People who fly for pleasure want to film themselves, a house or a walk from the air without first learning to fly. They need a small GPS camera quadcopter that holds its place by satellite when the sticks are let go. It records 1080p video on a card and sends the picture live to our hand transmitter (5.8 GHz) or to a phone (5.8 GHz Wi-Fi). Control comes in at 2.4 GHz. It travels in a rucksack and lands on short grass and paving. Pack, card and propellers are changed by hand, without tools.

It must take our stock pack: 7.4 V, 2700 mAh, 27 A, 108 g, 34 mm wide, 17 mm high and 99 to 102 mm long. The pack may swell by a tenth in height. It has no protection circuit, and ends in an EC2 plug (20 A) and a balance plug. The card is a microSD. The data port takes a micro-B plug with a 10.6 x 8.5 mm grip.

We are a maker of model aircraft and consumer electronics with our own moulding, tool room, board line and assembly. Casting, machining, stamping, extrusion, composites, springs, rubber, gears, plating, motors and optics can all be bought within a day's drive.

| Need | Target |
|---|---|
| Output | 50,000 a year |
| Factory cost, without transmitter | 70 US dollars at most |
| Mass, ready to fly | 500 g at most |
| Square swept by the blades | 450 mm at most |
| Height, standing | 90 mm at most |
| Clear ground under the body | 10 mm at least |
| Hover in still air | 20 minutes, at 60 W |
| Thrust for ten seconds | 1.8 times the weight at least |
| Landing shock | 10 times gravity, on any two corners |
| Weather | outdoors, dry, 0 to 40 °C |

# The design

**Twenty minutes from twenty watt-hours**

The pack holds 7.4 V x 2.7 Ah = 20 Wh, so twenty minutes leaves 60 W for everything and nothing in reserve. Camera, transmitters and receivers take about 4 W. I set 450 g as the working mass, which needs 4.4 N of lift.

Disc area decides the rest. I put the motors on a 220 mm square with 185 mm propellers: they sweep 405 mm and pass each other with 35 mm between them. Four discs make 0.1075 m², so the air goes down at √(4.4 / (2 x 1.2 x 0.1075)) = 4.1 m/s, and the ideal power is 4.4 x 4.1 = 18 W. If the blades lose half and the motors and controllers a third, that becomes about 55 W, or 59 W with the electronics. Propellers of 150 mm would raise it to about 72 W, which is under 17 minutes.

Geared brushed motors are cheaper, but at half efficiency they need about 77 W, under 16 minutes. So each propeller screws straight onto a brushless outrunner. In hover each needs about 9 W at an estimated 6,100 rpm, or 14 mN m. A winding of 1650 rpm/V gives 60 / (2π x 1650) = 5.8 mN m per ampere, hence 2.5 A. At 8,900 rpm thrust rises by (8,900 / 6,100)² = 2.1 and torque to about 30 mN m. The motor gives 35 lasting and 69 at its controller's 12 A.

The rotor runs on a 2 mm shaft in two 5 mm ball bearings, 12 mm apart between their middles. Its pull, 2.4 N at most, ends on a brass washer and an E-clip under the lower bearing. Two propellers turn each way so that their torques cancel, and each stud is threaded so that running tightens it.

The plug allows 20 A. A 20 A fuse on the main board guards against a short, and a shunt lets the processor hold the four motors to 16 A together, or to 20 A for ten seconds. The pack has no protection circuit, so the processor also reads its volts, and the firmware has to land in time.

**A skin that is also the frame**

A frame of two crossed aluminium tubes, 10 mm with a 1 mm wall and 311 mm long, weighs 28.3 x 622 x 0.0027 = 48 g. It takes me to 498 g, crosses the place where the pack wants to lie, and still needs covers. Instead, two moulded shells carry everything: body, four arms and four motor pods, with a 1.4 mm wall.

Landing sizes the arms. Ten times gravity on two feet is 44 N, or 22 N each. The weakest place is at the lower cooling slots, about 85 mm from the motor along the arm. There the arm is roughly an ellipse of 16.5 by 17.8 mm, worth about 250 mm³ in bending. I count half of that, for the slots and for a seam that is only screwed: 22 x 85 / 125 = 15 MPa. PC-ABS yields at about 50.

Sixteen tapping screws hold the shells. Each boss of the upper shell stands 1.3 mm deep in a cup of the lower, so the seam can't slip far in a hard landing. The play in the cups grows from 0.2 mm at the arm roots to 0.6 mm in the pods: a shrinkage scatter of 0.1 % over the 155 mm to a pod is already 0.16 mm per shell. The motors stand on seats in the lower shell alone. The upper shell drops over them with about 1 mm round the bell, and doesn't touch them.

**Where a 100 mm pack goes**

A belly door would cut a hole of at least 34 by 100 mm in a tub 57 mm wide, just where the camera board and its vents belong. The tail needs only an opening the size of the pack's end. So the pack slides in from behind, over the camera board and under a moulded roof. The roof leaves 1.7 mm above it, the tenth that it may swell. Foam at the nose takes up lengths from 99 to 102 mm and presses the pack against the hatch. The main board lies on the roof, and satellite receiver and compass sit highest, under a hump, 12 mm and more above the main board and its heavy currents. The stack ends at 69 mm, and the hump over it rises to 79.4 mm.

The hatch hangs on a steel pin and shuts with a spring tab moulded in one with it. There is no power switch. The plug isolates, and its lead is long enough to join the plugs outside the tail. Hands are between the rear propellers then, and again when the plugs are parted, so the firmware must keep all four motors locked from plugging in until the pilot frees them by a deliberate stick command, and lock them again at each landing. That costs no part, but isn't in the model yet and has to be tested, also with the throttle left up.

**Camera, sensors and heat**

A gimbal means two more motors with bearings and drives. At 70 dollars I can't have it, so the camera is fixed in a chin under the nose, looking 12° down. The chin ends 12.2 mm above the ground, which sets the feet at 30.5 mm from ground to pod. They are hollow amber cones, with blue lamps inside the front ones and red in the rear, so they also show which way the aircraft points.

The gyroscope must not follow the rotors, which turn at 100 to 150 Hz. Its small board lies on two foam strips of 1 N/mm together under a heavy zinc lid; 6 g on them ring at √(1000 / 0.006) / 2π = 65 Hz.

The speed controllers lie in the arms, under slots in the propellers' draught. On the main board they would heat the body, which lies outside that draught.

**Made fifty thousand times**

At this volume, shells, hatch, roof and covers are injection moulded. The upper shell has no side cores; the lower has them only for the lens, the card and the hinge pin. The feet and the nose lens are polycarbonate, to let light through and take knocks. Propellers are nylon with 30 % glass.

Motor bases and bells are turned and milled from aluminium bar. A casting would still need its bearing seats and threads machined. Stators, magnets, bearings, radio modules, camera and antennas are bought.

**Leads and assembly**

Each arm takes a power pair, a throttle lead and a lamp lead; three phase wires run on to the motor. Lamp, throttle, sensor, camera and USB leads have 2, 3, 4, 5 and 6 ways, so they can't be swapped between kinds. The 5.8 GHz antennas lie in the two waists and across the belly, and the 2.4 GHz one bows round the nose.

Camera, antennas, the bay's film and foam, and the roof go into the lower shell first. Main board, controllers and motors are soldered and tried on the bench, then laid in as one loom. The upper shell's two leads have loops, so they are plugged in while it is held 50 mm up. Then come the screws from below, feet, propellers and pack.

**Against the brief**

The model that follows doesn't have the buyer's answer on hover time in it yet. That answer, the test of the motor lock and the points left open below hold up its release.

- Output: not shown. Moulding and turning both suit 50,000 a year, but the machine hours for 200,000 motors have to be worked out.
- Cost: not costed; that has to be done piece by piece. The frameless shells, fixed camera and missing switch serve it; 46 tapping screws work against it.
- Mass: not shown. 450 g is what I set; pieces, leads and board parts have to be added up against the 500.
- Swept square: met, 405 mm of 450.
- Height: met, 79.4 mm of 90, at the hump; the propeller hubs reach 76.5.
- Ground clearance: met, 12.2 mm at the chin against 10.
- Hover: missed as usable time. At 60 W the pack is empty after 20 minutes; with a fifth kept for landing it is 16. The 60 W is itself to be tested. The stock pack gives no more at that power, so I ask the buyer: are 16 minutes enough, or may the aircraft take a pack of at least 29 Wh in a larger bay, and miss mass and thrust instead? At the stock pack's 5.4 g/Wh that makes 498 g before the bay grows, which will take more than the 2 g left; hover then draws at least 56 x (498 / 450)^1.5 + 4 = 69 W, or 69 / 3 / 0.8 = 29 Wh with the fifth kept, and thrust falls to about 1.7 times the weight or less, under its target.
- Thrust: about 1.9 times the weight for ten seconds, at 20 A, by estimate; to be tested. At the lasting 16 A it is about 1.6.
- Landing shock: 15 MPa by hand, to be tested.
- Weather: dry only, as the motors are open on top. Heat at 40 °C and the pack's output at 0 °C are to be tested.
- Changes by hand: met for pack and card: the latch gives at about 5 N, and the card springs out at a push. To be tested for the propellers: a fingertip must hold the bell while the hub is turned, and the bell stands less than 5 mm out of its pod.
- Pack, card and data plug: card and plug fit, with a 13.7 mm slot for the card's 11 and the plug's grip outside a flush socket. Swollen, the pack fills all 18.7 mm under the roof, which must rise by a tolerance.
- Flying and filming: satellite hold, 1080p recording, both picture links and control have their modules; all are to be tested in flight, as is landing on grass.

I accept some weak spots. A broken arm costs a whole shell. Half of the shell screws sit under the feet, so feet and propellers come off before the aircraft opens. Three more stay open. At hover the foam takes only about a third off the rotors' shake; strips half as stiff should take off about three quarters. The amber of the front feet swallows much of their blue light, so those two shades must be clear. The front blade tips, 121 mm ahead of the lens, 110 mm aside and 44 mm above, will show in the upper corners of a 120° picture; the camera needs a narrower lens.

design.py (build123d, millimetres) builds the pieces and their assembly, and ends with product, the parts list, where each made piece names the folder of its shop programs. Its other words: bodies: what moves as one, the first standing still; joins: how the copies of a body hold; joints: a tree, each at 0 in the pose drawn; after: joints that move first; holds_by: the pair that keeps a setting, or hand, or load; stops: copies that meet at the end of a range; cables: drawn only; order: each copy with the way it comes from, and how far; show: about six seconds of the product at work; limbs: a latch, tab or flap that bends as part of its piece; yearly: how many are made in a year; spec: the ratings, loads, sizes and flows of such a product; drives: what moves each axis; balances: it walks, flies, swims or balances. Part 1 of 3:

FILE: design.py
"""GPS camera quadcopter: two moulded shells, four direct-drive outrunners, a fixed camera and a two-cell pack behind a tail hatch."""

import functools
import math
from bisect import bisect

from build123d import *

# The nose points to -y, the aircraft's left is +x. Shells and covers are drawn where they sit.

# ---------------------------------------------------------------- airframe
MOTOR_AT = 110                  # each motor axis, from both centre planes
CORNERS = [(1, -1), (-1, -1), (-1, 1), (1, 1)]   # front left, front right, rear right, rear left
WALL = 1.4
COVE = WALL / 2                 # the radius of inside corners between walls
COVE_SUNK = 0.06                # a lofted cove runs this far into its two faces
ROOT_R, TIGHT_R = 0.4, 0.3      # at the roots of ribs and bosses, and of those that crowd another corner
DRAFT = 1                       # degrees on bosses and ribs
SHUT_OFF = 3                    # degrees where steel shuts on steel
SEAM_Z, SEAM_R = 41.5, 1160     # the seam between the shells droops toward the pods on this radius
SKIRT = 7                       # the skins run on past the seam by this much, and are trimmed there

# Half of the fuselage from nose to tail: x, y at the seam; x, y at SHOULDER_Z; x, y at the flat of the belly; fullness of the tub
SHOULDER_Z, BELLY_Z, TUB_LEAN = 63.5, 18.5, 0.11
FUSELAGE = [
    (0, -85.3, 0, -82.6, 0, -36, 8), (7, -84.8, 6.4, -82.1, 1.8, -35.8, 8), (13.6, -83.1, 12.2, -80.5, 3.6, -35, 6.5),
    (19.7, -79.2, 17.6, -77, 5.2, -33.6, 4.6), (23.4, -72.3, 20.6, -71, 6.6, -31.4, 3.4), (25.1, -62, 21.9, -61.5, 7.6, -28, 2.9),
    (26.3, -48, 22.2, -48, 8.4, -23, 2.7), (27.8, -29, 22.2, -29, 8.9, -14, 2.55), (28.6, -8, 21.8, -8, 9, -3, 2.45),
    (28.4, 12, 21.4, 12, 9, 8, 2.5), (26.9, 30, 20.6, 29, 8.6, 18, 2.9), (24.9, 43, 19.2, 41.5, 7.8, 25, 3.4),
    (22.4, 52, 16.7, 49.5, 6.6, 29, 3.3), (17.8, 58.3, 12.7, 54.5, 4.9, 31.5, 3), (10, 62.1, 7, 57.5, 2.6, 33, 2.8), (0, 63.3, 0, 58.5, 0, 33.5, 2.7)]
SIDE_BREAKS = (8, 22, 30, 38, 52)       # the points round its outline at which nose, flanks and tail meet inside
# The deck: y, height in the middle, rise at the shoulder
DECK = [(-90, 48.6, 0.8), (-81, 51.7, 1.6), (-72, 54.7, 2.5), (-62, 58, 2.1), (-52, 60.6, 1.2), (-38, 62.9, 0.2), (-22, 64.2, -0.5),
        (0, 64.6, -1), (20, 64.1, -1.2), (38, 62.1, -1.4), (53, 58.2, -1.5), (68, 52, -1.5)]
DECK_HALF, SHOULDER_R = 21, 1.5
PANEL = [(-76, 11, -0.5), (-69, 10.5, 0.25), (-62, 10, 0.95), (-55, 9.5, 1.5), (-48, 9, 1.6)]    # the sunk panel on the nose: y, half width, depth
PANEL_RAMP = 45
# The hump: y, half width at its base, base, top, fullness, lean of its sides, height of the scallop's crease as a share
HUMP = [(-60, 13, 52, 56.6, 3, 0.05, 0.2), (-51, 15.2, 55, 62.9, 2.9, 0.05, 0.2), (-42, 16.2, 57.5, 68.2, 2.3, 0.07, 0.2), (-32, 17.2, 59.5, 73.3, 2.4, 0.12, 0.2),
        (-20, 18.2, 60.5, 77, 2.9, 0.21, 0.2), (-8, 19, 61, 78.8, 4, 0.29, 0.38), (5, 19.3, 61, 79.4, 5, 0.33, 0.6), (18, 19.2, 60.5, 78.7, 5.3, 0.33, 0.68),
        (30, 18.7, 59.5, 76.2, 5.2, 0.31, 0.66), (41, 17.5, 57.5, 71.5, 4.6, 0.27, 0.52), (50, 15.3, 55, 65, 3.6, 0.2, 0.27), (56, 12.2, 52.5, 58.8, 2.8, 0.12, 0.2), (58.5, 9.5, 51.5, 55.5, 2.4, 0.1, 0.2)]
SCALLOP = 0.5                   # how hollow the hump's flanks are
# The chin that holds the camera, and the rise of the belly toward the nose: y, rise, depth of the chin, its half width
CHIN_TIP = (-72.7, 12.2)        # y, z of a small flat at its lowest point, where the sprue is trimmed
CHIN = [(-90, 8, 20, 19), (-78, 6.2, 15.4, 18.5), (-66, 4.1, 9.6, 17), (-55, 2.1, 4.2, 15), (-45, 0.6, 0.9, 13), (-37, 0, 0, 12)]

# The front left arm, from the fuselage to its pod: x, y of the outer and of the waist edge at the seam;
# x, y, z, fullness and half width of the crest; the same of the keel
FRONT_ROOT = [(25.6, -59.5, 28.6, -2.5, 22.6, -32.5, 61.3, 0.45, 2.6, 20.5, -33, 23.8, 0.8, 3.4), (26, -54, 28.8, -10, 23.5, -33, 58.4, 0.5, 2.4, 23.3, -33.5, 27, 0.8, 3),
              (27.8, -50.1, 30.3, -17.3, 25.8, -33.9, 55.3, 0.6, 2.2, 26.6, -34.5, 29.8, 0.85, 2.6), (31.8, -49, 34.3, -24.8, 30.4, -36, 52.6, 0.75, 1.9, 31.5, -36.7, 31.2, 1, 2.2)]
REAR_ROOT = [(22.6, -51.6, 28.5, -2.5, 21.2, -31.5, 59.6, 0.45, 2.6, 20.5, -31, 23.3, 0.8, 3.4), (24.2, -49.4, 28.7, -10, 22.4, -32.3, 57.2, 0.5, 2.4, 23.3, -32.5, 26.7, 0.8, 3),
             (27.4, -48.4, 30.3, -17.3, 25.2, -33.5, 54.7, 0.6, 2.2, 26.6, -34.1, 29.7, 0.85, 2.6), (31.9, -48.7, 34.3, -24.8, 30.3, -35.9, 52.4, 0.75, 1.9, 31.5, -36.6, 31.2, 1, 2.2)]
ROOT_BLEND = [(-0.45, 1), (-0.15, 1), (0.3, 0.9), (0.9, 0.55), (1.9, 0.2)]     # the first sections lie on the fuselage: how far off it, and by what share
ROOT_X, ROOT_Y = 8, -28         # where an arm's loft begins inside the fuselage
ARM = [(37.5, -51.1, 41.3, -32.2, 38.2, -40.9, 50.6, 0.85, 1.6, 39, -41.5, 31.6, 1.2, 2), (46, -57.4, 52.5, -42.2, 49, -49.4, 49.1, 0.9, 1.5, 49.2, -49.7, 31.3, 1.3, 1.8),
       (58, -66.3, 65.5, -53.4, 61.7, -59.7, 47.8, 0.9, 1.4, 61.7, -59.8, 30.7, 1.3, 1.7), (71, -75.7, 78, -64.3, 74.5, -69.9, 46.6, 0.9, 1.3, 74.5, -70, 30, 1.3, 1.6),
       (82, -83.7, 88.5, -73.4, 85.2, -78.5, 45.5, 0.9, 1.3, 85.2, -78.5, 29.4, 1.3, 1.6), (89.2, -89.3, 96.3, -79.8, 92.6, -84.8, 45.1, 0.85, 1.3, 92.8, -84.7, 28.8, 1.2, 1.9),
       (92.4, -94.6, 102.4, -84.5, 96.8, -89.6, 46.8, 0.6, 1.5, 97.5, -89.8, 27.8, 0.85, 3.4), (93.2, -99.8, 107.7, -88.2, 99.6, -93.8, 49.9, 0.3, 2.3, 100.7, -94.2, 26.8, 0.35, 6.4),
       (93.3, -104.6, 112.4, -91.3, 102.5, -97.9, 55, 0.1, 4, 103.2, -98.6, 26.4, 0.05, 9.4)]
# The pod, round its axis from the neck to the ridge: angle and radius at the seam on the outer, then on the waist side; the two angles at the top; belly
POD = [(-180, 16.6, 65, 17.2, -212, 96, 0.25), (-161, 16.5, 45, 16.6, -181, 66, 0.4), (-141, 16.4, 26, 16.4, -151, 38, 0.5), (-120, 16.4, 8, 16.4, -124, 13, 0.5),
       (-98, 16.5, -9, 16.5, -99, -7, 0.5), (-78, 16.8, -24, 16.8, -78, -23, 0.4), (-62, 17.3, -36, 17.3, -62, -36, 0.2), (-51, 17.7, -45, 17.7, -51, -45, 0)]
POD_RIDGE, POD_NECK = -48, 122  # the ways from the motor axis to the ridge on the pod's outer side, and to the arm's neck
POD_TOP, POD_BORE, POD_FLOOR = 56.3, 25.6, 30.5
POD_OVER, POD_OVER_R, POD_TUCK = 4, 13.7, 1.9   # the pod's skins run on past rim and floor by this much, to this radius above and this far in below
ARM_AT, ARM_WAY = (61.7, -59.8), -38.5          # a point of the arm's middle line, and its direction
TAIL_AT = 38                    # the foot's tail ends this far along the arm from ARM_AT

CANOPY_Y, CANOPY_SIZE, CANOPY_FULL = -35.2, (10.7, 16), 2.6     # middle, half width and half length, fullness of the oval
FRAME_W, FRAME_RISE, CANOPY_T, CANOPY_LEDGE = 2.3, 0.9, 1.3, 1.6
GATE_PEG_Y, GATE_PEG_END, GATE_PEG_D = -46.5, 62.7, 1.4     # the canopy is gated on a peg that hangs free in the shell's window
COLLAR = [(17.9, -23.5), (17.6, -34), (16.3, -44), (13, -51.8), (7, -55.6), (0, -56.4)]     # half of the ledge round the canopy, at the deck
COLLAR_Z, COLLAR_LEAN = (68.3, 60.6), 8           # its height at the rear and at the front
LENS_EDGE = [(0, -81), (5.9, -80.6), (11.3, -79.1), (15.7, -75.6), (18.1, -69.8), (18.9, -62)]   # half of the inner edge of the nose lens
LENS_FLOOR, LENS_PROUD = ((-84.5, 46.6), (-62, 57.4)), 0.6       # y, z of two points of its seat
PLAY = 0.15                     # between mouldings

# ---------------------------------------------------------------- shell fittings
SCREW_D, SCREW_L, SHORT_L = 1.7, 6, 4.5         # tapping screws for plastics
PILOT_D, CLEAR_D, HEAD_ROOM = 1.35, 2.0, 3.6
BOSS_D, CUP_D, SPIGOT, UNDER_HEAD = 3.6, 5.6, 1.5, 1.5   # a boss of the upper shell stands in a cup of the lower, and stops the seam from slipping in a hard landing
CUP_PLAY = (0.2, 0.4, 0.6)      # at an arm's root, in its middle and in its pod: it grows with the scatter of shrinkage
LIP, LIP_H, LIP_PLAY = (0.8, 1.7), 1, 0.1       # the lower shell's lip stands in a rebate of the upper: its two faces behind the skin
LIP_LEAN = {"arm": 10, "waist": 17, "nose": 8}  # its outer face follows the upper skin
PILOT_DEPTH = 5.2
ROOT_SCREWS = [(26.8, -41.5), (28.6, 33.5)]
ARM_SCREW = 20.8                # along the arm from ARM_AT
POD_SCREWS = [(15.6, 148), (15.6, 93)]          # radius and angle, under the feet
POD_WEB_TOP, POD_WEB_WAY = 34.4, 57             # webs tie their cups to the drum, and the second, this way, to the wall that it grazes
TOP_SLOTS, UNDER_SLOTS = (0, 3.6, 9.3), (-12, 2.7, 8.3)   # cooling slots: along the arm, off its middle, length
SLOT_W = 1.1                    # at the tip of the steel
VENT_W, VENT_PITCH = 1, 2.4
VENTS = [(0, -49.5, 2, 7, 0), (0, -44.7, 2, 4.8, 0), (6.9, -43.5, 6, 6.4, 14), (6, -28.3, 2, 7.6, 0), (6, -22.6, 4, 7.6, -12)]   # belly: x, first y, count, length, slant
SEAT_Z, SEAT_D, SEAT_T = 41, 24.4, 2            # the drum that a motor stands on
SEAT_HOLE, SEAT_VENT, SEAT_VENT_AT = 6, 3, 7.5
FOOT_SCREWS = [(12.9, POD_RIDGE), (19.5, POD_NECK)]
LED_WIRE_AT, LED_WIRE_HOLE = 14.8, (3.4, 4.6)   # passes a JST SH plug of two pins
FOOT_GATE = 25                  # a pocket over the gate of the foot's mould
RIB_T = 1

BATTERY, BATTERY_AT = (34, 100, 17), (0, -9, 26.3)    # 2S pack: size, middle of its underside
PACK_NOSE, PACK_TAIL = (BATTERY_AT[1] + way * BATTERY[1] / 2 for way in (-1, 1))
BAY_HALF, BAY_RAIL, BAY_TOP = 17.4, 14, 33      # the inner face of its side rails, the middle of its floor rails, the side rails' top
BAY_CREST, BAY_TOE, BAY_MOUTH = (34, 36), (44.5, 22.6), (45.5, 21)      # y of the floor rails' crest; y, z of their toe behind the sill; y and half width of the bay's mouth
PACK_FOAM, FOAM_SQUEEZE, FOAM_Z = (30, 10, 6), 1.5, 32.5        # keeps a pack of 99 to 102 against the hatch, and the barb against its catch
BULKHEAD_Y, BULKHEAD_GAP = PACK_NOSE + FOAM_SQUEEZE - PACK_FOAM[2], 11.4     # the wall behind the foam is parted for the camera's flex
GUARD = (34, 95.5, 0.5)         # the bay's floor, a film on the rails and over the camera board
GUARD_AT = (0, BAY_CREST[0] - 0.3 - GUARD[1] / 2, BATTERY_AT[2] - GUARD[2])
ROOF_Z, ROOF_T, ROOF_FLANGE = 45, 1, 5          # the bay's roof leaves the pack a tenth to swell
ROOF_HALF, ROOF_BOSS = 19, 5.9
ROOF_RAMP = ((40.5, ROOF_Z), (44, 47.5))        # y, z of the lead-in that covers the main board's edge
TONGUE, TIE = (4.8, 4.4), (2.5, 1, 4.4)         # the power lead is tied to a tongue of the roof; the tie's width, thickness and head
BOARD_Z, BOARD_T = 47.3, 1.2                    # main board
BOARD_HALF, BOARD_REAR, BOARD_TAPER, BOARD_NOSE = 22.2, 41.5, -53, (13.5, -78.5)
BOARD_SCREWS = [(x, y) for x in (19.6, -19.6) for y in (37.5, -48)]
POST_D, POST_TOP = 3.8, BOARD_Z - ROOF_T
ESC, ESC_AT, ESC_Z = (38, 10, 1), -9.4, 37.4    # speed controller: size, along the arm, underside
ESC_SADDLES, ESC_EDGE = (-19.4, 5.9), 0.8       # along the arm: there both shells hold it by its bare edges
VIDEO_BOARD, VIDEO_AT = (24, 62, 1), (0, -14, 23.1)     # camera board on the belly
VIDEO_PARTS, VIDEO_SOCKET = 1.5, ((4.3, 7, 2.9), (-6.4, 1))     # the height of its parts on top; size and place of the JST SH socket under it
VIDEO_SCREWS = [(x, y) for x in (9.5, -9.5) for y in (-9, 14)]
CARD_Y, CARD_HOLDER, CARD_MOUTH = -17.5, (14.5, 13.4), 20.2     # microSD, 15 x 11 x 1, push-push: the latched card ends 2 past the holder's mouth
CARD_DISH = ((20.4, 17, 26.8), (30, 21, 35))    # a finger's dish round it: x, length and top of its floor, and of its flare
CAMERA_AT, CAMERA_TILT = (0, -81.2, 21), 12     # where its axis leaves the chin; degrees below level
CAMERA_BACK, BARREL, HOLDER = 1.4, (8, 8), (10, 5)      # behind the skin; lens barrel and holder, across and long
CAMERA_SCREWS, CLAMP_Z, CLAMP_T = [(7.6, -69.5), (-7.6, -69.5)], 29.3, 1.3
USB_AT, USB_BOARD = (28.9, 39.4, 39.3), (10, 10, 1)     # micro-B, 8.1 high: its mouth is flush with the left rear corner, where a plug of 10.6 x 8.5 goes home
USB_WEB, USB_FORK = 9, -2.1     # slotted webs in both shells take the plug's push and pull: their length, and x of the upper one from the socket
GPS_AT, GPS_BOARD, GPS_SCREWS = (0, 17, 64), (24, 30, 1), [(9.3, 4.6), (-9.3, 29.4)]
COMPASS_AT, COMPASS_BOARD, COMPASS_SCREWS = (0, -8.5, 66), (22, 13, 1), [(8.3, -8.5), (-8.3, -8.5)]
ANTENNA, CRADLES_AT = (2.4, 27), (-7.5, 7.5)    # half a wave at 5.8 GHz; the ribs that it lies in, from its middle
GLUE = 0.02                     # round an antenna in its cradle
WIFI_ANTENNA = (24.8, 37.5)     # x, z of one in each waist, 8 off the pack
VIDEO_ANTENNA = (29, 21.8)      # y, z of the one across the belly
CONTROL_ANTENNA, CONTROL_CRADLES = (-57, 37.5, 23.5, 126), (-45, -20, 20, 45)    # half a wave at 2.4 GHz, bowed round the nose: y, z, radius, degrees; its ribs

HINGE_Y, HINGE_Z, KNUCKLE_R, PIN = 43.2, 19.7, 2.2, (1.5, 28)     # a steel pin
PIN_PRESS, KNURL = 0.015, (1.58, 4, 12)         # the pin's knurled end: across, long, ridges
KNUCKLE_HALF, HATCH_OPENS, HEEL = 7, 80, (3.7, 279)     # the heel on the knuckle stops the open hatch: radius, angle
HATCH_EDGE, HATCH_GAP = ((45.6, 19.7), (52.3, SEAM_Z)), 0.25     # y, z of two points of its front edge
BAND_HALF, BAND_TOP = 17.6, 47.5                  # the part of the hatch that reaches into the upper shell
LATCH_HALF, LATCH_SIDE, LATCH_T, LATCH_GAP = 6, 0.7, 1.6, 1.5
LATCH_BEND, LATCH_FOOT = (46.3, 43.3), (62.2, 39.4)     # a hairpin spring: y, z of the middle of its bend and of its lower leg's foot
LATCH_PAD, BARB_H = 64.2, 1.8   # y of its ribbed pad; the barb's height behind the catch
CATCH_Y, CATCH_LEAN = 60, 22    # the face in the upper shell that the barb lies on is square to the line from the hairpin's bend
BARB = (CATCH_Y - 0.05 - BARB_H * math.tan(math.radians(CATCH_LEAN)), BAND_TOP + BARB_H)
LATCH_PRESS = 9                 # degrees: the barb sinks by 2.1, under about 5 N
PACK_STOP, STOP_FINS, STOP_ARCH = (27.6, 32), 7, 1.2    # a comb on the hatch stops the pack: its underside and top, the pitch of its five fins, the radius between them

# ---------------------------------------------------------------- feet
# The rim of the front left foot: angle and radius about the motor axis, and the angle at which it runs into the cone
FOOT_RIM = [(-48, 16.6, -48), (-35, 16.2, -35), (-18, 15.7, -18), (5, 15.5, 5), (30, 15.4, 30), (56, 15.5, 55), (77, 16.4, 74), (92, 19, 88), (103, 22.4, 99), (111, 26.6, 108),
            (116.3, 31.6, 115), (120, 36, 121), (125.5, 36, 127), (131, 32, 133), (133, 26.9, 140), (137, 21.8, 148), (148, 18, 158), (164, 15.7, 171), (186, 15.1, 190),
            (214, 15.2, 214), (243, 15.2, 243), (270, 15.4, 270), (290, 15.9, 290), (302, 16.3, 302)]
# The cone: height, half width along and across the ridge, and how far the rim's flare may stand out from it there
FOOT = [(30.5, 11.3, 15.2, 45), (29.2, 11.1, 15, 36), (27.5, 10.9, 14.7, 16), (25.5, 10.6, 14.2, 8.6), (23.5, 10.2, 13.7, 4.8), (22, 9.9, 13.3, 1.7), (20, 9.5, 12.7, 0.25),
        (16, 8.4, 11, 0), (11, 7, 8.9, 0), (6, 5.6, 6.5, 0), (1.9, 4.4, 4.5, 0)]
FOOT_WALL, FOOT_FLANGE, FOOT_ROOM = 1.3, 1.8, 11.4
FOOT_RIBS, FOOT_RIB = (25, 155, 205, 335), (0.9, 18, 1.4)      # seen through the cone: angles from the ridge; thickness, top and height off the wall
PAD_D, PAD_H, PAD_NECK, PAD_BARB, PAD_TOP = 8, 1.9, 4, 5.2, 10.5
LED_BOARD, LED_Z, LED_SCREWS = (20.4, 9, 0.8), 24.6, 7.7

# ---------------------------------------------------------------- motor, size 1806, from the face of its base
MOTOR_D, BASE_T, BASE_HOLES = 23.5, 3.2, (8, 6)         # M2 on a cross of 16 and 12
BASE_WINDOW, BASE_WINDOW_AT = 4, 7.8
TUBE_D, TUBE_TOP, TUBE_BORE, SHOULDER_D = 7, 14.5, 4.4, 8.4
BEARING = (2, 5, 2.5)           # MR52ZZ
STATOR_D, STATOR_H, STATOR_Z, SLOTS = 18, 6, 5, 12
TOOTH = 1.6                     # its width under the coil
POLES, MAGNET_T, MAGNET_ARC, AIR_GAP = 14, 1.45, 20, 0.27
RING_Z, RING_H, RING_BORE = 4, 8.2, 21.5
BELL_RIM, BELL_CEILING, BELL_BORE, BELL_SPIGOT = 14.6, 15, 18.6, 1
BELL_CONE, BELL_TOP, COLLAR_D = 19.3, 20, 8.6
SCOOP_R, SCOOP_AT, SPOKE_SLOT, SPOKE_SLOT_AT = 10.5, 16.3, 2.6, 7.5
STUD_D, STUD_PITCH, STUD_L, RELIEF_D, RELIEF_L = 4, 0.7, 9.5, 3, 1.3    # M4
SHAFT_D, SHAFT_END, SHAFT_TOP, SHAFT_HOLE = 2, -1.9, 17.8, 18.4
SHAFT_COLLAR, SHAFT_PRESS, END_FLOAT = 3.1, 0.02, 0.2   # it is pressed in up to its collar, which runs on the upper bearing
SHAFT_PLAY = 0.01               # the journal slides through both bearings by hand
WASHER, CLIP_GROOVE, CLIP_T = (2.1, 3.1, 0.5), (1.5, 0.5), 0.4  # for the E-clip DIN 6799 1.5
PRESS, LEAD_IN = 0.02, 0.3
BEARING_SEAT = BEARING[1] - 0.01

# ---------------------------------------------------------------- propeller, from the underside of its hub
HUB = [(5.2, 0), (5.35, 4.3), (5.2, 7), (4.5, 10.6), (3, 13.7), (1.3, 15.2), (0, 15.5)]    # radius, height
HUB_CORE, HUB_THREAD = 12.5, 10.6
# The blade: radius, leading edge across and high, trailing edge across and high, thickness
BLADE = [(2, 3.2, 5, -3.2, 3.6, 2.8), (6, 3.8, 5.2, -3.7, 3.2, 2.7), (10.5, 4.8, 5.3, -5, 2.3, 2.5), (15, 5.8, 5.4, -8.2, 1, 2.3), (20, 6.7, 5.4, -12, -0.3, 2.2), (27, 7.7, 5.4, -13.9, -0.8, 2.1),
         (36, 8.5, 5.3, -12.4, -0.1, 1.9), (46, 8.8, 5.1, -10.3, 0.7, 1.7), (58, 8.3, 4.9, -8.4, 1.6, 1.5), (70, 7.1, 4.7, -6.6, 2.4, 1.3), (80, 5.7, 4.6, -5, 3, 1.1),
         (87, 4.4, 4.5, -3.7, 3.4, 1), (90.8, 3.1, 4.4, -2.4, 3.7, 0.9), (92.5, 1.2, 4.2, -0.6, 4, 0.8)]
BLADE_EDGE, CAMBER = 0.6, 0.035
PROP_Z = SEAT_Z + BELL_TOP
PROP_WAYS = [48, 133, 45.5, 135]
# From above: 1 anticlockwise (type B, right-hand thread), -1 clockwise (type A, left-hand thread)
SPINS = [1, -1, 1, -1]          # two of each hand rather than four alike, so that their torques cancel

# ---------------------------------------------------------------- on the main board: width, length, height; x, y
TRANSMITTER, RADIO, WIFI = ((24, 18, 3.2), (-1, 24.5)), ((22, 15, 3.2), (2, 6.5)), ((21, 21, 3.2), (1.5, -48))
SENSOR_BOARD, SENSOR_AT, BAROMETER = (17, 18, 0.8), (1, -11.5), (4.4, 2.6)
LID, LID_WALL, LID_ROOM, LID_PORT = (17, 12.4, 5), 0.9, 1.6, 1.5        # 5 g of zinc over gyroscope and barometer
LID_Y = (SENSOR_BOARD[1] - LID[1]) / 2
PORT_FOAM = (6, 6, 2)           # keeps draught and light from the barometer
DAMPER, DAMPER_AT = (4, 12, 4), (6, 2)          # two strips of soft foam, 1 N/mm together: the 6 g on them ring at 65 Hz, the rotors turn at 100 to 150
SHEET, SHEET_Y, SHEET_CORNER = (32, 46, 0.3), 11, 6
CORNER_R = 1                    # of small boards and die-cut pieces
PLUG, PLUG_NOSE, PLUG_SHROUD, PLUG_PITCH = (11.5, 11, 6), 7, 0.8, 5      # each half of the EC2 pair, without the nose that enters the other
PLUG_AT = (0, PACK_TAIL + PLUG[1] / 2, PACK_STOP[1] + 0.5 + PLUG[2] / 2)         # where they meet, over the hatch's comb
BALANCE_PLUG, BALANCE_X = (7.8, 9.8, 5.7), 12         # JST XH, three pins at 2.5

PACK_PADS = [(3.3, 37.6), (-3.3, 37.6)]
ARM_PADS = {-1: [(19.4, -27), (19.4, -31.5)], 1: [(19.4, 26.5), (19.4, 31)]}
THROTTLE_SOCKET, LIGHT_SOCKET = {-1: (18.4, -20.5), 1: (18.4, 20)}, {-1: (18.4, -38.5), 1: (18.4, 12.5)}
GPS_SOCKET, COMPASS_SOCKET, SENSOR_SOCKET, CAMERA_SOCKET, USB_SOCKET = (-10.5, -22), (-10.5, -12), (1, -25.5), (-18.4, 1), (18.4, 1)
POWER_LEAD = 2.3                # 18 AWG in silicone
SOCKET_H = 4.3                  # JST SH, upright
ESC_PADS, ESC_SIGNAL, ESC_PHASES = [(-17.2, 3.2), (-17.2, -3.2)], [(-17.7, 0.8), (-17.7, -0.8)], [(17.3, 3.2), (17.3, 0), (17.3, -3.2)]
LED_SOCKET = (0, 0.6)
SENSOR_PLUG, COMPASS_PLUG = (0, -5.8), (0, -3.2)


# ================================================================ fair curves and lofts
def sin(a):
    return math.sin(math.radians(a))


def cos(a):
    return math.cos(math.radians(a))


def tan(a):
    return math.tan(math.radians(a))


def polar(r, a, z=0.0):
    return Vector(r * cos(a), r * sin(a), z)


def seam(x):
    """Height of the seam between the shells."""
    return SEAM_Z - SEAM_R + math.sqrt(SEAM_R**2 - x * x)


def between(rows, s):
    """The row at s, counted in rows, on a smooth curve through all of them."""
    k = max(min(int(s), len(rows) - 2), 0)
    t, b, c = s - k, rows[k], rows[k + 1]
    a = rows[k - 1] if k else [2 * p - q for p, q in zip(b, c)]
    d = rows[k + 2] if k + 2 < len(rows) else [2 * q - p for p, q in zip(b, c)]
    return [q + t * ((r - p) + t * ((2 * p - 5 * q + 4 * r - u) + t * (3 * (q - r) + u - p))) / 2 for p, q, r, u in zip(a, b, c, d)]


def faired(rows, steps):
    """The rows with steps - 1 more between each two."""
    return [between(rows, k / steps) for k in range((len(rows) - 1) * steps + 1)]


def row_at(rows, first):
    """The row whose first value is the one given; the end rows hold beyond the ends."""
    fine = faired(rows, 20)
    k = min(max(bisect([r[0] for r in fine], first), 1), len(fine) - 1)
    t = min(max((first - fine[k - 1][0]) / (fine[k][0] - fine[k - 1][0]), 0), 1)
    return [p + (q - p) * t for p, q in zip(fine[k - 1], fine[k])]


def curve(points, closed=False):
    if len(points) == 2:
        return Edge.make_line(*points)
    return Edge.make_spline(points, periodic=closed, parameters=list(range(len(points) + closed)))


def section(points, corners=None):
    """A closed outline through the points: one smooth curve, or curves from corner to corner."""
    if not corners:
        return Wire([curve(points, True)])
    ring = [*points, *points]
    return Wire([curve(ring[a:b + 1]) for a, b in zip(corners, [*corners[1:], corners[0] + len(points)])])


def lofted(grid, corners=None, ruled=False):
    return Solid.make_loft([section(row, corners) for row in grid], ruled)


def inset(grid, by, closed=False):
    """The same net of points, moved square to its surface."""
    out = []
    for i, row in enumerate(grid):
        before, after, n = grid[max(i - 1, 0)], grid[min(i + 1, len(grid) - 1)], len(row)
        out.append([])
        for j, p in enumerate(row):
            a, b = (row[j - 1], row[(j + 1) % n]) if closed else (row[max(j - 1, 0)], row[min(j + 1, n - 1)])
            across = sum((v.normalized() for v in (p - a, b - p) if v.length > 1e-9), Vector())
            normal = across.cross(after[j] - before[j]).normalized()
            out[-1].append(p + normal * by)
    return out


def flattened(row, *three):
    """The row of points, laid into the plane of three of them."""
    a, b, c = (row[k] for k in three)
    normal = (b - a).cross(c - a).normalized()
    return [p - normal * (p - a).dot(normal) for p in row]


def sewn(runs, corners=None):
    """One solid from several lofts, each of which starts on the last section of the one before; only its two ends are flat."""
    runs = [[section(row, corners) for row in run] for run in runs]
    faces = [face for run in runs for face in Shell.make_loft(run).faces()]
    return Solid(Shell([*faces, Face(runs[0][0]), Face(runs[-1][-1])])).fix()


def bezier(a, b, c, d, steps, start=0.0):
    return [a * (1 - t) ** 3 + b * 3 * t * (1 - t) ** 2 + c * 3 * t * t * (1 - t) + d * t**3 for t in (start + (1 - start) * k / steps for k in range(steps + 1))]


def both_sides(half):
    """A closed ring of points from its +x half, which starts and ends on the centre plane."""
    return [*half, *(Vector(-p.X, p.Y, p.Z) for p in half[-2:0:-1])]


def oval(a, b, full, z, y=0.0, count=32):
    radius = lambda t: (abs(cos(t)) ** full + abs(sin(t)) ** full) ** (-1 / full)
    return [Vector(a * radius(t) * cos(t), y + b * radius(t) * sin(t), z) for t in (360 * k / count - 90 for k in range(count))]


def side_prism(profile, half=200.0):
    """A prism along x from its outline in (y, z)."""
    return Solid.extrude(Face(Wire.make_polygon([(-half, y, z) for y, z in profile])), (2 * half, 0, 0))


def post(x, y, z0, z1, d, draft=DRAFT):
    """A round boss or pin with draft: d across at z0, wider toward z1."""
    way = Plane((x, y, z0), z_dir=(0, 0, z1 - z0))
    return Solid.make_cone(d / 2, d / 2 + abs(z1 - z0) * tan(draft), abs(z1 - z0), way) if draft else Solid.make_cylinder(d / 2, abs(z1 - z0), way)


def rib(x, y, z0, z1, length, width, turn=0.0, draft=DRAFT):
    """A rib, pad or slot with draft: length by width at z0, larger toward z1."""
    more = 2 * abs(z1 - z0) * tan(draft)
    ends = [Wire.make_rect(length + m, width + m).moved(Location((x, y, z), (0, 0, turn))) for m, z in ((0, z0), (more, z1))]
    return Solid.make_loft(ends, True)


def rooted(room, parts, radius=ROOT_R, ribs=False):
    """The room less these bosses or ribs, rounded where they meet its walls: a boss all round, a rib along its flanks."""
    with BuildPart() as rest:
        add(room)
        add(parts, mode=Mode.SUBTRACT)
        fillet([e for e in rest.edges(Select.NEW) if not ribs or e.length > 2 * RIB_T], radius)
    return rest.solid()


def corner(shape, sx, sy):
    """What was drawn for the front left arm, on the arm at that corner."""
    if (sx, sy) == (-1, 1):
        return shape.rotate(Axis.Z, 180)
    return shape.mirror(Plane.YZ) if sx < 0 else shape.mirror(Plane.XZ) if sy > 0 else shape


def four(*shapes):
    return [corner(s, *c) for c in CORNERS for s in shapes]


def at_pod(r, a, z=0.0):
    """A point of the front left pod, by radius and angle about the motor axis."""
    return Vector(MOTOR_AT, -MOTOR_AT, 0) + polar(r, a, z)


# ================================================================ the skin
@functools.cache
def past_seam(side):
    """All that lies above (1) or below (-1) the seam."""
    reach = 190
    arc = Edge.make_three_point_arc(*[(x, -reach, seam(x)) for x in (-reach, 0, reach)])
    box = Wire.make_polygon([(reach, -reach, seam(reach)), (reach, -reach, SEAM_Z + 80 * side), (-reach, -reach, SEAM_Z + 80 * side), (-reach, -reach, seam(reach))], close=False)
    return Solid.extrude(Face(Wire([arc, *box.edges()])), (0, 2 * reach, 0))


def flank(row, z):
    """A point of the fuselage's side above the seam."""
    t = (z - SEAM_Z) / (SHOULDER_Z - SEAM_Z)
    return Vector(row[0] + (row[2] - row[0]) * t, row[1] + (row[3] - row[1]) * t, z)


@functools.cache
def upper_sides(wall=0.0, breaks=()):
    """The leaning sides: one face all round, or a face from each of these points of the outline to the next."""
    sides = [both_sides([flank(r, z) for r in faired(FUSELAGE, 2)]) for z in (SEAM_Z - SKIRT, SHOULDER_Z + 4)]
    rings = [[Vector(p.X, p.Y, row[0].Z) for p in moved] for row, moved in zip(sides, inset(sides, -wall, True))]
    if not breaks:
        return lofted(rings, ruled=True)
    stretches = lambda edge, stops: Wire([edge.trim(a, b) for a, b in zip([0.0, *stops], [*stops, 1.0])])
    return Solid.make_loft([stretches(curve(row, True), [row[k] for k in breaks]) for row in rings], True)


def deck_z(x, y):
    _, middle, rise = row_at(DECK, y)
    return middle + rise * (x / DECK_HALF) ** 2


def shouldered_sides():
    """The same sides, rounded over where they reach the deck."""
    rows = faired(FUSELAGE, 2)
    edge = []
    for row in rows:
        p = flank(row, SHOULDER_Z)
        for _ in range(3):
            p = flank(row, deck_z(p.X, p.Y))
        edge.append(p)
    ring, rounds = both_sides(edge), []
    for k, (row, p) in enumerate(zip(rows, edge)):
        inward = Vector(0, 0, 1).cross(ring[k + 1] - ring[k - 1]).normalized()
        start, end = flank(row, p.Z - SHOULDER_R), p + inward * 1.5 * SHOULDER_R
        end.Z = deck_z(end.X, end.Y) + 0.2 * SHOULDER_R
        rounds.append([flank(row, SEAM_Z - SKIRT), *bezier(start, start + (p - start) * 0.55, p + (end - p) * 0.3 - Vector(0, 0, 0.2), end, 4), Vector(end.X, end.Y, SHOULDER_Z + 4)])
    grid = [both_sides(list(level)) for level in zip(*rounds)]
    return sewn([grid[:2], grid[1:-1], grid[-2:]])


@functools.cache
def upper_fuselage(wall=0.0):
    """Leaning sides, cut off by the dished deck with its sunk nose panel."""
    far, down, deck, panel = 34, 1.04 * wall, [], []
    for y, middle, rise in faired(DECK, 2):
        deck.append([*(Vector(x, y, middle + rise * (x / DECK_HALF) ** 2 - down) for x in (-far, 0, far)), Vector(far, y, 20), Vector(-far, y, 20)])
    for y, half, sunk in PANEL:
        z, flare = deck_z(half, y) - sunk - down, 5 * tan(PANEL_RAMP)
        half += wall / 2
        panel.append([Vector(-half, y, z), Vector(0, y, deck_z(0, y) - sunk - down), Vector(half, y, z), Vector(half + flare, y, z + 5), Vector(-half - flare, y, z + 5)])
    with BuildPart() as fuselage:
        add(upper_sides(wall, SIDE_BREAKS) if wall else shouldered_sides())
        add(lofted(deck, [0, 2, 3, 4]), mode=Mode.INTERSECT)
        if wall:
            fillet(fuselage.edges(Select.NEW), COVE)
        add(lofted(panel, [0, 2, 3, 4]), mode=Mode.SUBTRACT)
    return fuselage.solid()


@functools.cache
def hump(wall=0.0):
    grid = []
    for y, half, base, top, full, lean, crease in faired(HUMP, 2):
        def point(t):
            v = sin(t) ** (2 / full)
            return Vector(half * (1 - lean * v) * max(cos(t), 0) ** (2 / full), y, base + (top - base) * v)
        start = math.degrees(math.asin(crease ** (full / 2)))
        crown = [point(start + (90 - start) * f) for f in (0, 0.1, 0.24, 0.42, 0.62, 0.8, 0.93)]
        foot = Vector(half, y, base)
        hollow = (foot + crown[0]) / 2 - Vector(SCALLOP * (crease - 0.2) / 0.45, 0, 0)
        right = [foot, hollow, *crown]
        grid.append([*right, Vector(0, y, top), *(Vector(-p.X, y, p.Z) for p in right[::-1])])
    grid = inset(grid, wall)
    grid[0], grid[-1] = ([Vector(p.X, y, p.Z) for p in row] for row, y in ((grid[0], HUMP[0][0] + wall), (grid[-1], HUMP[-1][0] - wall)))
    return lofted([[*row, row[-1] - Vector(0, 0, 4 + wall), row[0] - Vector(0, 0, 4 + wall)] for row in grid], [0, 2, 16, 18, 19, 20])


@functools.cache
def lower_fuselage(wall=0.0):
    """The tub with its flat belly and its chin."""
    rows = [between(FUSELAGE, s) for s in (15 * (0.42 * t + 0.58 * t * t) for t in (k / 40 for k in range(41)))]
    grid = []
    for level in (-4, -3, -2, -1, *range(21)):
        half = []
        for x0, y0, _, _, x1, y1, full in rows:
            t = 90 * (0.65 * (share := max(level, 0) / 20) + 0.35 * share**2)
            radius = (cos(t) ** full + sin(t) ** full) ** (-1 / full) if level < 20 else 1
            u, v = (radius * max(cos(t), 0), radius * sin(t)) if level >= 0 else (1, level * SKIRT / 4 / (SEAM_Z - BELLY_Z))
            u *= 1 - TUB_LEAN * v
            x, y = x1 + (x0 - x1) * u, y1 + (y0 - y1) * u
            _, rise, chin, wide = row_at(CHIN, y)
            bump = max(chin, 0) * cos(90 * min(abs(x) / wide, 1) ** 1.25) ** 2 - max(rise, 0)
            half.append(Vector(x, y, SEAM_Z - (SEAM_Z - BELLY_Z + bump * (0 < level < 20) * v) * v))
        grid.append(both_sides(half))
    if wall:
        grid = inset(grid, wall, True)
        grid[0], grid[-1] = ([Vector(p.X, p.Y, z) for p in row] for row, z in ((grid[0], SEAM_Z + SKIRT - 1), (grid[-1], BELLY_Z + wall)))
    return lofted(grid)


def flank_of_arm(edge, top, other, full, belly):
    """One side of a section of an arm or pod, from just past the seam to the crest or keel. full: 0 is straight, 1 an ellipse."""
    across = (other - edge).normalized()
    inward = across * (top - edge).dot(across)
    up, third = top - edge - inward, (top - edge) / 3
    steep = (up + across * up.length * tan(SHUT_OFF)) * 0.55 - third
    first = edge + third + steep * full - Vector(third.X, third.Y, 0) * belly
    return bezier(edge, first, top - third + (third - inward * 0.55) * full, top, 7, -0.1)


def wing_rows(root, side):
    """Each section of an arm with its pod: the two edges at the seam, the two sides of the crest or keel, its height, fullness and belly."""
    rows = []
    for ax, ay, bx, by, *rest in root + ARM:
        x, y, z, full, half = rest[:5] if side > 0 else rest[5:]
        way = Vector(bx - ax, by - ay, 0).normalized() * half
        rows.append((ax, ay, bx, by, x - way.X, y - way.Y, x + way.X, y + way.Y, z, full, 0))
    for a, ra, b, rb, top_a, top_b, belly in POD:
        if side > 0:
            tops, z = (at_pod(POD_OVER_R, top_a), at_pod(POD_OVER_R, top_b)), POD_TOP + POD_OVER
        else:
            tops, z = (at_pod(ra - POD_TUCK, a + (top_a - a) / 2), at_pod(rb - POD_TUCK, b + (top_b - b) / 2)), POD_FLOOR - POD_OVER
        rows.append((*(v for p in (at_pod(ra, a), at_pod(rb, b), *tops) for v in (p.X, p.Y)), z, 0, belly))
    return rows


def laid_on(face, p, off, share):
    """The point p, drawn by that share to a place that lies off the face by so much."""
    foot = face.closest_points(p)[0]
    return p + (foot + face.normal_at(foot) * off - p) * share


@functools.cache
def wing_nets(front, side):
    """The points of the two sides of an arm with its pod."""
    body = max((upper_sides() if side > 0 else lower_fuselage()).faces(), key=lambda f: f.bounding_box().size.Z)
    outer, waist = [], []
    for k, (ax, ay, bx, by, px, py, qx, qy, z, full, belly) in enumerate(faired(wing_rows(FRONT_ROOT if front else REAR_ROOT, side), 2)):
        a, b = Vector(ax, ay, seam(ax)), Vector(bx, by, seam(bx))
        for net, edge, top, other in ((outer, a, Vector(px, py, z), b), (waist, b, Vector(qx, qy, z), a)):
            row = flank_of_arm(edge, top, other, max(full, 0), max(belly, 0))
            if k < len(ROOT_BLEND):
                flip = lambda p: p if front else Vector(p.X, -p.Y, p.Z)
                row = [flip(laid_on(body, flip(p), *ROOT_BLEND[k])) for p in row]
            net.append(row)
    return outer, waist


@functools.cache
def wing(front, side, wall=0.0):
    """The upper (1) or lower (-1) half of the front left arm with its pod, with a front or a rear arm's root."""
    outer, waist = wing_nets(front, side)
    grid, skirt = [], Vector(0, 0, -side * (SKIRT - 2 - wall))
    for k, (a, b) in enumerate(zip(inset(outer, side * wall), inset(waist, -side * wall))):
        reach = min((b[-1] - a[-1]).length / 3, 1.5)
        crest = bezier(a[-1], a[-1] + (a[-1] - a[-2]).normalized() * reach, b[-1] + (b[-1] - b[-2]).normalized() * reach, b[-1], 3)
        grid.append([a[0] + skirt, *a, *crest[1:-1], *b[::-1], b[0] + skirt])
    grid[-1] = flattened(grid[-1], 1, 8, 18)
    root = [Vector(ROOT_X - wall, ROOT_Y + 0.8 * (p.Y - ROOT_Y), SEAM_Z + 0.7 * (p.Z - SEAM_Z)) for p in grid[0]]
    return sewn([[root, grid[0]], grid], [0, 1, 8, 11, 18, 19])


def wings(side, wall=0.0):
    return [corner(wing(sy < 0, side, wall), sx, sy) for sx, sy in CORNERS]


def canopy_prism(more, z0=55.0, lean=0.0):
    """The canopy's oval, so much larger all round, as a tall prism that widens by lean degrees."""
    a, b = CANOPY_SIZE
    return lofted([oval(a + m, b + m, CANOPY_FULL, z, CANOPY_Y) for m, z in ((more, z0), (more + 30 * tan(lean), z0 + 30))], ruled=True)


def collar():
    """The ledge round the front of the canopy."""
    (_, rear), (_, front) = COLLAR[0], COLLAR[-1]
    rings = []
    for z in (57, 71):
        lean = (z - SHOULDER_Z) * tan(COLLAR_LEAN)
        half = [Vector(x * (1 - lean / COLLAR[0][0]), y + lean * (y - rear) / (front - rear) - (z - SHOULDER_Z) * tan(2), z) for x, y in COLLAR]
        rings.append([*half, *(Vector(-p.X, p.Y, z) for p in half[-2::-1])])
    slope = (COLLAR_Z[0] - COLLAR_Z[1]) / (rear - front)
    with BuildPart() as ledge:
        add(lofted(rings, [0, 10], True))
        split(bisect_by=Plane((0, rear, COLLAR_Z[0]), z_dir=(0, -slope, 1)), keep=Keep.BOTTOM)
    return ledge.solid()


def under_skin(solid, near):
    """The nearest point that lies COVE_SUNK under the solid's skin, and the skin's normal there."""
    face = solid.faces().sort_by(lambda face: face.distance_to(near))[0]
    normal = face.normal_at(near)
    return face.closest_points(near)[0] - normal * COVE_SUNK, normal


def hump_cove():
    """Rounds the crease between the deck and the hump, from the collar round the tail and back."""
    with BuildPart() as body:
        add(upper_fuselage())
        add(hump())
    crease, rear, steps = Wire(body.edges(Select.NEW)), COLLAR[0][1] - 2, 140
    points = [p for p in (crease @ (k / steps) for k in range(steps)) if p.Y > rear]
    grid = []
    for p in sorted(points, key=lambda p: math.atan2(p.X, p.Y - rear)):
        (_, up), (_, out) = under_skin(upper_fuselage(), p), under_skin(hump(), p)
        along = up.cross(out).normalized()
        (a, _), (b, _) = under_skin(upper_fuselage(), p + along.cross(up) * COVE), under_skin(hump(), p + out.cross(along) * COVE)
        grid.append(flattened([*bezier(a, (a + p * 2) / 3, (b + p * 2) / 3, b, 4), p - (up + out) * COVE / 3], 0, 4, 5))
    return lofted(grid, [0, 4, 5])


def over_rims(z):
    return [Solid.make_box(50, 50, 15).moved(Location((sx * MOTOR_AT - 25, sy * MOTOR_AT - 25, z))) for sx, sy in CORNERS]


def on_arm(s, t=0.0, z=0.0):
    """A point of the front left arm: s along it from ARM_AT, t across it toward the waist."""
    return Vector(*ARM_AT, z) + polar(s, ARM_WAY) + polar(t, ARM_WAY + 90)


def under_pod(z, start):
    """What is trimmed off below the front left pod, so that its foot sits flat."""
    p = on_arm(start + 30)
    return rib(p.X, p.Y, z, z - 12, 60, 70, ARM_WAY, SHUT_OFF)


@functools.cache
def upper_skin():
    with BuildPart() as skin:
        add(upper_fuselage())
        add(hump())
        add(hump_cove())
        add(collar())
        add((hump(-FRAME_RISE) & canopy_prism(FRAME_W)) - canopy_prism(PLAY, 50))
        add(wings(1))
        add(over_rims(POD_TOP), mode=Mode.SUBTRACT)
    return skin.solid()


@functools.cache
def upper_room():
    with BuildPart() as room:
        add(upper_fuselage(WALL))
        add(hump(WALL))
        add(wings(1, WALL))
        add(over_rims(POD_TOP - WALL), mode=Mode.SUBTRACT)
    return room.solid()


@functools.cache
def lower_skin():
    with BuildPart() as skin:
        add(lower_fuselage())
        add(wings(-1))
        add(four(under_pod(POD_FLOOR, TAIL_AT)), mode=Mode.SUBTRACT)
    return skin.solid()

# ================================================================ the shells
def mirrored(points):
    """Points of the front left arm, on all four arms."""
    return [(sx * p.X, -sy * p.Y) for sx, sy in CORNERS for p in points]


def pod_way(sx, sy, a):
    """A direction of the front left pod, at that corner."""
    return math.degrees(math.atan2(-sy * sin(a), sx * cos(a)))


def shell_screws():
    """Where the two shells are screwed together, with the height at which their bosses meet and the play of each in its cup."""
    spots = [(sx * x, y) for x, y in ROOT_SCREWS for sx in (1, -1)], mirrored([on_arm(ARM_SCREW)]), mirrored([at_pod(*p) for p in POD_SCREWS])
    return [(x, y, round(seam(x) - SPIGOT, 1), play) for kind, play in zip(spots, CUP_PLAY) for x, y in kind]


def lip(edge, lean, rebate, depth):
    """The lip behind these points of the seam, with the shell's inside on their left, down to where it meets the wall; or the rebate that it stands in."""
    play, rows = LIP_PLAY * rebate, []
    outer, inner, top = LIP[0] - play, LIP[1] + 8 * play, LIP_H + play
    section = [(outer - 0.3 * tan(lean), -0.3), (outer + top * tan(lean), top), (inner, top), (inner + (top + depth) * tan(DRAFT), -depth), (outer + 0.3, -depth)]
    for k, (x, y) in enumerate(edge):
        along = (Vector(edge[min(k + 1, len(edge) - 1)]) - Vector(edge[max(k - 1, 0)])).normalized()
        inward, end = Vector(0, 0, 1).cross(along), (k == len(edge) - 1) - (k == 0)
        rows.append([Vector(x, y, seam(x) + z) + inward * off + along * end * (2 * play - z * tan(DRAFT)) for off, z in section])
    return lofted(rows, range(len(section)))


def lips(rebate=False):
    """Along both edges of each arm, in each waist and round the nose."""
    arm = [between(FRONT_ROOT + ARM, len(FRONT_ROOT) + k / 2) for k in range(10)]
    waist, nose = ([between(FUSELAGE, s)[:2] for s in rows] for rows in ((8, 8.2, 8.4, 8.6, 8.8), [k / 3 for k in range(1, 16)]))
    nose = [*((-x, y) for x, y in nose[::-1]), FUSELAGE[0][:2], *nose]
    arms = [lip(edge, LIP_LEAN["arm"], rebate, 0.5 if rebate else 6) for edge in ([row[:2] for row in arm], [row[2:4] for row in arm[::-1]])]
    side = lip(waist, LIP_LEAN["waist"], rebate, 0.5 if rebate else 3.5)
    return [*four(*arms), side, side.mirror(Plane.YZ), lip(nose, LIP_LEAN["nose"], rebate, 0.5 if rebate else 2.5)]


def motor_place(sx, sy):
    """A motor on its seat, the notch for its leads toward the arm."""
    return Location((sx * MOTOR_AT, sy * MOTOR_AT, SEAT_Z), (0, 0, pod_way(sx, sy, POD_NECK) - 45))


def motor_holes():
    return [polar(BASE_HOLES[k % 2], 90 * k) for k in range(4)]


def screw_boss(x, y, tip, root, d=BOSS_D, depth=PILOT_DEPTH):
    """A boss with its pilot hole, from its tip to somewhere past the wall that it stands on."""
    way = 1 if root > tip else -1
    return post(x, y, tip, root, d) - post(x, y, tip + way * depth, tip - way, PILOT_D, 0)


def arm_slots(slots, z0, z1):
    s, off, length = slots
    return four(*(rib(p.X, p.Y, z0, z1, length, SLOT_W, ARM_WAY, SHUT_OFF) for p in (on_arm(s, off), on_arm(s, -off))))


def lens_seat():
    (y0, z0), (y1, z1) = LENS_FLOOR
    return Plane((0, y0, z0), x_dir=(1, 0, 0), z_dir=(0, z0 - z1, y1 - y0))


def lens_floor(y):
    (y0, z0), (y1, z1) = LENS_FLOOR
    return z0 + (z1 - z0) * (y - y0) / (y1 - y0)


def lens_rebate():
    """Its back leans away from the lens."""
    edge = [*((-x, y) for x, y in LENS_EDGE[:0:-1]), *LENS_EDGE]
    end, rise = LENS_EDGE[-1][1], 12
    outline = [Vector(x, y, 0) for x, y in (*edge, (30, end), (30, -92), (-30, -92), (-30, end))]
    lean = rise * tan(SHUT_OFF + 0.5)
    leaned = [Vector(p.X * (1 - lean / LENS_EDGE[-1][0]), p.Y + lean, 0) for p in outline]
    return lofted([[p + Vector(0, 0, lens_floor(p.Y) + up) for p in row] for row, up in ((outline, 0), (leaned, rise))], [0, 10, 11, 12, 13, 14], True)


@functools.cache
def upper_windows():
    """What the cavity's steel cuts through the upper shell."""
    deep = 4
    bores = [post(sx * MOTOR_AT, sy * MOTOR_AT, POD_TOP - deep, POD_TOP + 1, POD_BORE - 2 * deep * tan(SHUT_OFF), SHUT_OFF) for sx, sy in CORNERS]
    canopy = canopy_prism(-CANOPY_LEDGE - 0.7, 58.5, SHUT_OFF)
    return [*bores, canopy, lens_rebate(), *arm_slots(TOP_SLOTS, 42.5, 52)]


def upper_parting():
    """All below the upper shell's rim, which steps up over the hatch."""
    return past_seam(-1) + rib(0, 62, BAND_TOP, SEAM_Z - 2, 2 * BAND_HALF, 17, 0, SHUT_OFF)


def esc_finger(s, way):
    """Reaches down to an edge of a speed controller, and is webbed to the wall above the lip."""
    t = ESC[1] / 2 - ESC_EDGE + RIB_T / 2
    tip, web = on_arm(s, way * t), on_arm(s, way * (t + 1.5))
    return rib(tip.X, tip.Y, ESC_Z + ESC[2] + LIP_PLAY, 49, 1.3, RIB_T, ARM_WAY, 0.5) + rib(web.X, web.Y, seam(web.X) + LIP_H + 3 * LIP_PLAY, 48.5, RIB_T, 3, ARM_WAY, 0.5)


@functools.cache
def upper_hollow():
    """All under the upper shell: its room, less bosses and ribs."""
    bosses = [screw_boss(x, y, z, 59) & post(x, y, z, 60, BOSS_D - 2 * LEAD_IN, 45) for x, y, z, _ in shell_screws()]
    for screws, (_, _, z), board in ((GPS_SCREWS, GPS_AT, GPS_BOARD), (COMPASS_SCREWS, COMPASS_AT, COMPASS_BOARD)):
        bosses += [screw_boss(x, y, z + board[2], 82, depth=SHORT_L) for x, y in screws]
    with BuildPart() as hollow:
        add(rooted(upper_room() + upper_parting(), bosses, TIGHT_R))
        add(lips(rebate=True))
        bridges = [rib(0, -81.9, 44.8, 60, RIB_T, 5.6), *(rib(sx * 17.8, -74.5, 49.2, 60, RIB_T, 7.5, sx * 60) for sx in (1, -1))]
        high, over = BARB_H + 0.6, CATCH_Y - (BARB_H + 0.6) * tan(CATCH_LEAN)
        catch = side_prism([(CATCH_Y, BAND_TOP), (over, BAND_TOP + high), (over - 0.2, 57), (64, 57), (64, BAND_TOP)], 20) & rib(0, CATCH_Y, BAND_TOP, 58, 2 * (LATCH_HALF + LATCH_SIDE), 10)
        x, y, top = Vector(USB_AT) + (USB_FORK, USB_BOARD[2] / 2, USB_BOARD[1] / 2)
        fork = rib(x, y + USB_WEB / 2 - 2.4, top - 1.2, 56, RIB_T, USB_WEB, 0, 0.5) - rib(x, y, top + 0.4, top - 2, 3, USB_BOARD[2] + PLAY, 0, 8)
        add([*bridges, catch, fork, *four(*(esc_finger(s, way) for s in ESC_SADDLES for way in (1, -1)))], mode=Mode.SUBTRACT)
    return hollow.solid()


def make_upper_shell():
    with BuildPart() as shell:
        add(upper_skin())
        add(upper_hollow(), mode=Mode.SUBTRACT)
        add(upper_windows(), mode=Mode.SUBTRACT)
    return shell.part


def hatch_y(z, gap=0.0):
    (y0, z0), (y1, z1) = HATCH_EDGE
    return y0 + gap + (y1 - y0) * (z - z0) / (z1 - z0)


def camera_place():
    """The camera head, its lens looking along -y and a little down."""
    return Location(CAMERA_AT, (CAMERA_TILT, 0, 0))


def along_x(r, x0, x1, y=HINGE_Y, z=HINGE_Z):
    return Solid.make_cylinder(r, x1 - x0, Plane((x0, y, z), z_dir=(1, 0, 0)))


def lower_slides(reach=0.0):
    """The side cores of the lower shell: lens, memory card and the hinge pin's two holes."""
    with BuildPart() as lens:
        with BuildSketch(Plane.XY):
            mouth = BARREL[0] / 2 + 0.3
            Polygon((0, 3.8), (mouth, 3.8), (mouth + 0.1, 0.7), (mouth + 0.8, -0.3), (mouth + 1, -3 - reach), (0, -3 - reach), align=None)
        revolve(axis=Axis.Y)
    middle = VIDEO_AT[2] + VIDEO_BOARD[2] + VIDEO_PARTS / 2
    card = rib(0, 0, 0, 9 + reach, VIDEO_PARTS + 2 * PLAY, CARD_HOLDER[1] + 2 * PLAY).moved(Location((CARD_MOUTH - 1.5, CARD_Y, middle), (0, 90, 0)))
    pins = [along_x((PIN[0] - PIN_PRESS) / 2, x0, x1) for x0, x1 in ((KNUCKLE_HALF + PLAY, 20 + reach), (-20 - reach, -KNUCKLE_HALF - PLAY))]
    return [lens.solid().translate(Vector(CAMERA_AT) + (0, 0, 0.55)), card, *pins]


def card_dish(wall=0.0):
    """The hollow that lets a finger push the card, open downward; with a wall, its back inside the shell."""
    rings = []
    for (x, length, top), round_off in zip(CARD_DISH, (1.5, 7)):
        low = 10
        with BuildSketch(Plane((x - wall, CARD_Y, top + wall), x_dir=(0, 1, 0), z_dir=(1, 0, -tan(2)))) as ring:
            Trapezoid(length + 2 * wall + 2 * (top - low) * tan(2), top - low, 88, align=(Align.CENTER, Align.MAX))
            fillet(ring.vertices().group_by(Axis.Y)[-1], round_off + wall)
        rings.append(ring.sketch.face().outer_wire())
    return Solid.make_loft(rings, True)


@functools.cache
def lower_windows():
    """What the cavity's steel cuts from the lower shell."""
    cuts = []
    for x, y, z, _ in shell_screws():
        cuts += [post(x, y, z - UNDER_HEAD, 22, HEAD_ROOM, 0.6) + post(x, y, z, z - 2 * UNDER_HEAD, CLEAR_D, 0)]
    holes = [(p, 2.3) for p in motor_holes()] + [(Vector(), SEAT_HOLE)] + [(polar(SEAT_VENT_AT, 45 + 90 * k), SEAT_VENT) for k in range(4)]
    with BuildPart() as drum:
        add(post(0, 0, -SEAT_T, -14, SEAT_D - 2 * WALL))
        fillet(drum.edges().sort_by(Axis.Z)[-1], COVE)
        add([post(p.X, p.Y, 0, -2 * SEAT_T, d, 0) for p, d in holes])
    cuts += [drum.solid().moved(motor_place(*c)) for c in CORNERS]
    cuts += [post(x, y, POD_FLOOR + PILOT_DEPTH - 0.4, POD_FLOOR - 1, PILOT_D, 0) for x, y in mirrored([at_pod(*p) for p in FOOT_SCREWS])]
    p = at_pod(LED_WIRE_AT, POD_NECK)
    cuts += four(rib(p.X, p.Y, POD_FLOOR + WALL + 0.3, POD_FLOOR - 1, *LED_WIRE_HOLE, POD_NECK, SHUT_OFF))
    cuts += [post(x, y, POD_FLOOR + 0.55, POD_FLOOR - 1, 3, SHUT_OFF) for x, y in mirrored([at_pod(FOOT_GATE, POD_NECK)])]
    cuts += arm_slots(UNDER_SLOTS, 34.4, 28)
    for x, y, count, length, slant in VENTS:
        cuts += [rib(sx * x, y + k * VENT_PITCH, BELLY_Z + 2.4, 15, length, VENT_W, sx * slant, 1.5) for k in range(count) for sx in ((1, -1) if x else (1,))]
    tail = side_prism([(hatch_y(10), 10), (70, 10), (70, SEAM_Z + 0.5), (hatch_y(SEAM_Z + 0.5), SEAM_Z + 0.5)], 26)
    front = HINGE_Y - KNUCKLE_R - 0.7
    return [*cuts, tail + side_prism([(front, 10), (50, 10), (50, HINGE_Z + 3), (front, HINGE_Z + 3)], KNUCKLE_HALF + PLAY)]


@functools.cache
def lower_outside():
    with BuildPart() as outside:
        add(lower_skin())
        add([along_x(KNUCKLE_R, -PIN[1] / 2, PIN[1] / 2)])
        add(card_dish(), mode=Mode.SUBTRACT)
        split(bisect_by=Plane.XY.offset(CHIN_TIP[1]))
    return outside.solid()


def lower_parting():
    """All above the lower shell's rim, which steps down round the USB socket."""
    x, y, z = USB_AT
    return past_seam(1) + rib(x, y + 9, z - 1.7, z + 4, 8.2, 5, 0, SHUT_OFF)


def across_x(profile, x):
    """A rib at x with this outline in (y, z), thicker toward the belly."""
    return side_prism(profile, 30) & rib(x, 0, max(z for _, z in profile), 8, RIB_T, 200, 0, 0.5)


def control_antenna(more=0.0):
    y, z, radius, angle = CONTROL_ANTENNA
    with BuildPart() as bow:
        with BuildSketch(Plane((0, y, z), x_dir=polar(1, -90 - angle / 2), z_dir=polar(1, 180 - angle / 2))):
            with Locations((radius, 0)):
                Circle(ANTENNA[0] / 2 + more)
        revolve(axis=Axis((0, y, 0), (0, 0, 1)), revolution_arc=angle)
    return bow.solid()
